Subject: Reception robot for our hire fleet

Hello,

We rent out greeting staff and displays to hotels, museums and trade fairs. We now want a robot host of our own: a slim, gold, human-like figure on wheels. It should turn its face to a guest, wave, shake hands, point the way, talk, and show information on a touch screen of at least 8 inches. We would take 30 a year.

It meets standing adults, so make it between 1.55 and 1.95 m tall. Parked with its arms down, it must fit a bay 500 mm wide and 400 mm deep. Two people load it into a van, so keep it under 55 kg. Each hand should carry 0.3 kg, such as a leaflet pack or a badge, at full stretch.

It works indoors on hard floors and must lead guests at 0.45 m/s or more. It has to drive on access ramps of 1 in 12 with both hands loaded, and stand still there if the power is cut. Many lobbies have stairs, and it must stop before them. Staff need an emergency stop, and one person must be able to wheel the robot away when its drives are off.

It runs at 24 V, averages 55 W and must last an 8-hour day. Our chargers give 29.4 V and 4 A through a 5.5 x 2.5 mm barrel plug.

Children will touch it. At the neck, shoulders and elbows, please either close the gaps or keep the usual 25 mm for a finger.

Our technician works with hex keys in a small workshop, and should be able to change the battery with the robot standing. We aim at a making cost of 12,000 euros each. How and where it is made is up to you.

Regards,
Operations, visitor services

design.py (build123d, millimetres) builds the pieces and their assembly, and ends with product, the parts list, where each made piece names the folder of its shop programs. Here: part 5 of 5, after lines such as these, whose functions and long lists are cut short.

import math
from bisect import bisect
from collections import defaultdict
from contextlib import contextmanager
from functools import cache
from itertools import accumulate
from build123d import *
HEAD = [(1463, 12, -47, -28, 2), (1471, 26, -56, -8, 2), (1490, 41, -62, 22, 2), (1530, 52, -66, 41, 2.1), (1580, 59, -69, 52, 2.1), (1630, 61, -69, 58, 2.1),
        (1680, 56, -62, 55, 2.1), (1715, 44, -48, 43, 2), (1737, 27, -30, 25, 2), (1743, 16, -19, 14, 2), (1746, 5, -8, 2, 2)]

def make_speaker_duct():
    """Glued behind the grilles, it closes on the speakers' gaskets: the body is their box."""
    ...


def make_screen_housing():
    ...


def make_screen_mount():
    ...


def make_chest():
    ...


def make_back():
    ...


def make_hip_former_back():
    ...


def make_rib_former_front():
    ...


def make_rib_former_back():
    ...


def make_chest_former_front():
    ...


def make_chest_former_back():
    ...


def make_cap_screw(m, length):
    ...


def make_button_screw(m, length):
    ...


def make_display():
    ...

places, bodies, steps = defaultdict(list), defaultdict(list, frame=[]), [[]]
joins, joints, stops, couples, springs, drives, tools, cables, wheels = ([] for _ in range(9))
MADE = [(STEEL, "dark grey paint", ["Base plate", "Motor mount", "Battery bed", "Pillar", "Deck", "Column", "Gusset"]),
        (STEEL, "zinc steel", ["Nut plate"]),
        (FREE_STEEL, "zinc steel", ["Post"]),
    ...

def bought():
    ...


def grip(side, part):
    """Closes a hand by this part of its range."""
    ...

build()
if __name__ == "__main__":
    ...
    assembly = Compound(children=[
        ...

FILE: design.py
        *[at * make_hip_former_back() for at in places["Hip former back"]],  # Hip former back
        *[at * make_chest() for at in places["Chest"]],  # Chest
        *[at * make_rib_former_front() for at in places["Rib former front"]],  # Rib former front
        *[at * make_chest_former_front() for at in places["Chest former front"]],  # Chest former front
        *[at * make_screen_housing() for at in places["Screen housing"]],  # Screen housing
        *[at * make_display() for at in places["Display"]],  # Display
        *[at * make_screen_mount() for at in places["Screen mount"]],  # Screen mount
        *[at * make_back() for at in places["Back"]],  # Back
        *[at * make_rib_former_back() for at in places["Rib former back"]],  # Rib former back
        *[at * make_chest_former_back() for at in places["Chest former back"]],  # Chest former back
        *[at * make_speaker_duct() for at in places["Speaker duct"]],  # Speaker duct
        *[at * make_button_screw(3, 8) for at in places["Button screw M3x8"]],  # Button screw M3x8
        *[at * make_button_screw(3, 10) for at in places["Button screw M3x10"]],  # Button screw M3x10
        *[at * make_button_screw(3, 12) for at in places["Button screw M3x12"]],  # Button screw M3x12
        *[at * make_button_screw(3, 16) for at in places["Button screw M3x16"]],  # Button screw M3x16
        *[at * make_button_screw(4, 6) for at in places["Button screw M4x6"]],  # Button screw M4x6
        *[at * make_button_screw(4, 12) for at in places["Button screw M4x12"]],  # Button screw M4x12
        *[at * make_button_screw(4, 16) for at in places["Button screw M4x16"]],  # Button screw M4x16
        *[at * make_button_screw(5, 16) for at in places["Button screw M5x16"]],  # Button screw M5x16
        *[at * make_cap_screw(2, 6) for at in places["Cap screw M2x6"]],  # Cap screw M2x6
        *[at * make_cap_screw(2, 12) for at in places["Cap screw M2x12"]],  # Cap screw M2x12
        *[at * make_cap_screw(2, 20) for at in places["Cap screw M2x20"]],  # Cap screw M2x20
        *[at * make_cap_screw(2.5, 10) for at in places["Cap screw M2.5x10"]],  # Cap screw M2.5x10
        *[at * make_cap_screw(3, 6) for at in places["Cap screw M3x6"]],  # Cap screw M3x6
        *[at * make_cap_screw(3, 8) for at in places["Cap screw M3x8"]],  # Cap screw M3x8
        *[at * make_cap_screw(3, 10) for at in places["Cap screw M3x10"]],  # Cap screw M3x10
        *[at * make_cap_screw(3, 12) for at in places["Cap screw M3x12"]],  # Cap screw M3x12
        *[at * make_cap_screw(4, 8) for at in places["Cap screw M4x8"]],  # Cap screw M4x8
        *[at * make_cap_screw(4, 10) for at in places["Cap screw M4x10"]],  # Cap screw M4x10
        *[at * make_cap_screw(4, 12) for at in places["Cap screw M4x12"]],  # Cap screw M4x12
        *[at * make_cap_screw(4, 60) for at in places["Cap screw M4x60"]],  # Cap screw M4x60
        *[at * make_cap_screw(4, 70) for at in places["Cap screw M4x70"]],  # Cap screw M4x70
        *[at * make_cap_screw(5, 12) for at in places["Cap screw M5x12"]],  # Cap screw M5x12
        *[at * make_cap_screw(5, 16) for at in places["Cap screw M5x16"]],  # Cap screw M5x16
        *[at * make_cap_screw(6, 20) for at in places["Cap screw M6x20"]],  # Cap screw M6x20
        *[at * make_cap_screw(8, 20) for at in places["Cap screw M8x20"]],  # Cap screw M8x20
        *[at * make_cap_screw(8, 25) for at in places["Cap screw M8x25"]],  # Cap screw M8x25
    ])

    product = {
        "name": "Gold humanoid reception robot",
        "yearly": 30,
        "pieces": {name: {"folder": name.lower().replace(" ", "_"), "material": material, "finish": finish} for material, finish, names in MADE for name in names} | bought(),
        "bodies": dict(bodies),
        "joins": joins,
        "joints": joints,
        "stops": stops,
        "couples": couples,
        "springs": springs,
        "drives": drives,
        "tools": tools,
        "rolls": {"along": [0, -1, 0], "wheels": wheels},
        # Rails: the pack gives 24 V, 30 A to the power board, and is charged through its own protection. Its 0 V is bonded to the frame at the converter.
        # - Charge lead 29.4 V, 4 A, from the socket to the pack's charge port, which is fused 5 A inside the pack.
        # - Logic rail 24 V, fused 5 A, through the main switch. It feeds the stop circuit and the converter, whose 12 V, 5 A feed the host, and through it the display.
        # - Motor rail 24 V, fused 30 A, 23 A at the drives' peak, behind two 40 A relays in series. Each coil runs through its own contact of the stop button.
        #   The controller's start pulse latches the first, and for half a second charges the rail through a small relay, a resistor and a 0.5 A fuse; the second closes
        #   only while the latch holds and the controller says run. Letting go of the button, or switching on, leaves the rail dead, even with one relay welded.
        #   The controller reads both contacts, the point between the relays and the rail, and so finds a welded relay before it runs.
        # - Each wheel driver has a lead of its own, fused 10 A (3.8 A rated, 6.6 A peak), and one cable to its gearmotor's phases, Hall encoder and brake.
        #   The brake release is fed ahead of the main switch, and opens only the brakes while it is held. With no pack at all, a push of about 83 N at the knee slips them.
        # - A third lead, fused 15 A, feeds the controller board, which sends it on with RS-485 in three bus cables: to each arm (swing, lift, twist, elbow, hub;
        #   4.5 A, fused 5 A) and to the neck (pan, tilt; 1 A, fused 2 A). Encoders are inside the servos, whose gears and shorted windings slow a falling arm; they have no brakes.
        # - Each hub gives 7.4 V, 5 A to five finger servos and the wrist servo.
        # - The host's USB (5 V) reads controller board, scanner and camera, and the microphones through the camera; its amplifier drives the two speakers.
        # - The controller board gives each wheel driver speed and direction, and reads four cliff sensors and three rear sonars (5 V) through the sensor box, each on its own input.
        "cables": cables,
        "order": steps[0],
        "show": [
            {"move": {"roll": 300, "pan": -25}, "seconds": 1.2},
            {"move": {"right swing": 60, "right lift": 35, "right elbow": 60, "right wrist": 60}, "seconds": 1.4},
            {"move": {"right twist": 35, "tilt": 15}, "seconds": 0.6},
            {"move": {"right twist": -25, "tilt": 0}, "seconds": 0.7},
            {"move": {"pan": 0, "right swing": 30, "right lift": 0, "right twist": 0, "right elbow": 45, "right wrist": 0}, "seconds": 1},
            {"move": {**grip("right", 0.7), "right elbow": 35, "tilt": 10}, "seconds": 0.7},
            {"move": {**grip("right", 0), "right swing": 0, "right elbow": 0, "tilt": 0, "pan": 45, "left swing": 35, "left lift": 45, "left twist": 40, "left elbow": 35, "left wrist": 50,
                      **grip("left", 0.8), "left index": 0}, "seconds": 1.4},
            {"move": {**grip("left", 0), "pan": 0, "left swing": 0, "left lift": 0, "left twist": 0, "left elbow": 0, "left wrist": 0}, "seconds": 1.2},
            {"move": {"roll": 0}, "seconds": 1.2}],
        "spec": {"grams": 40000,
                 "size": [None, None, HEAD[-1][0]], "volts": 24, "watts": 55, "run_hours": 8},
    }
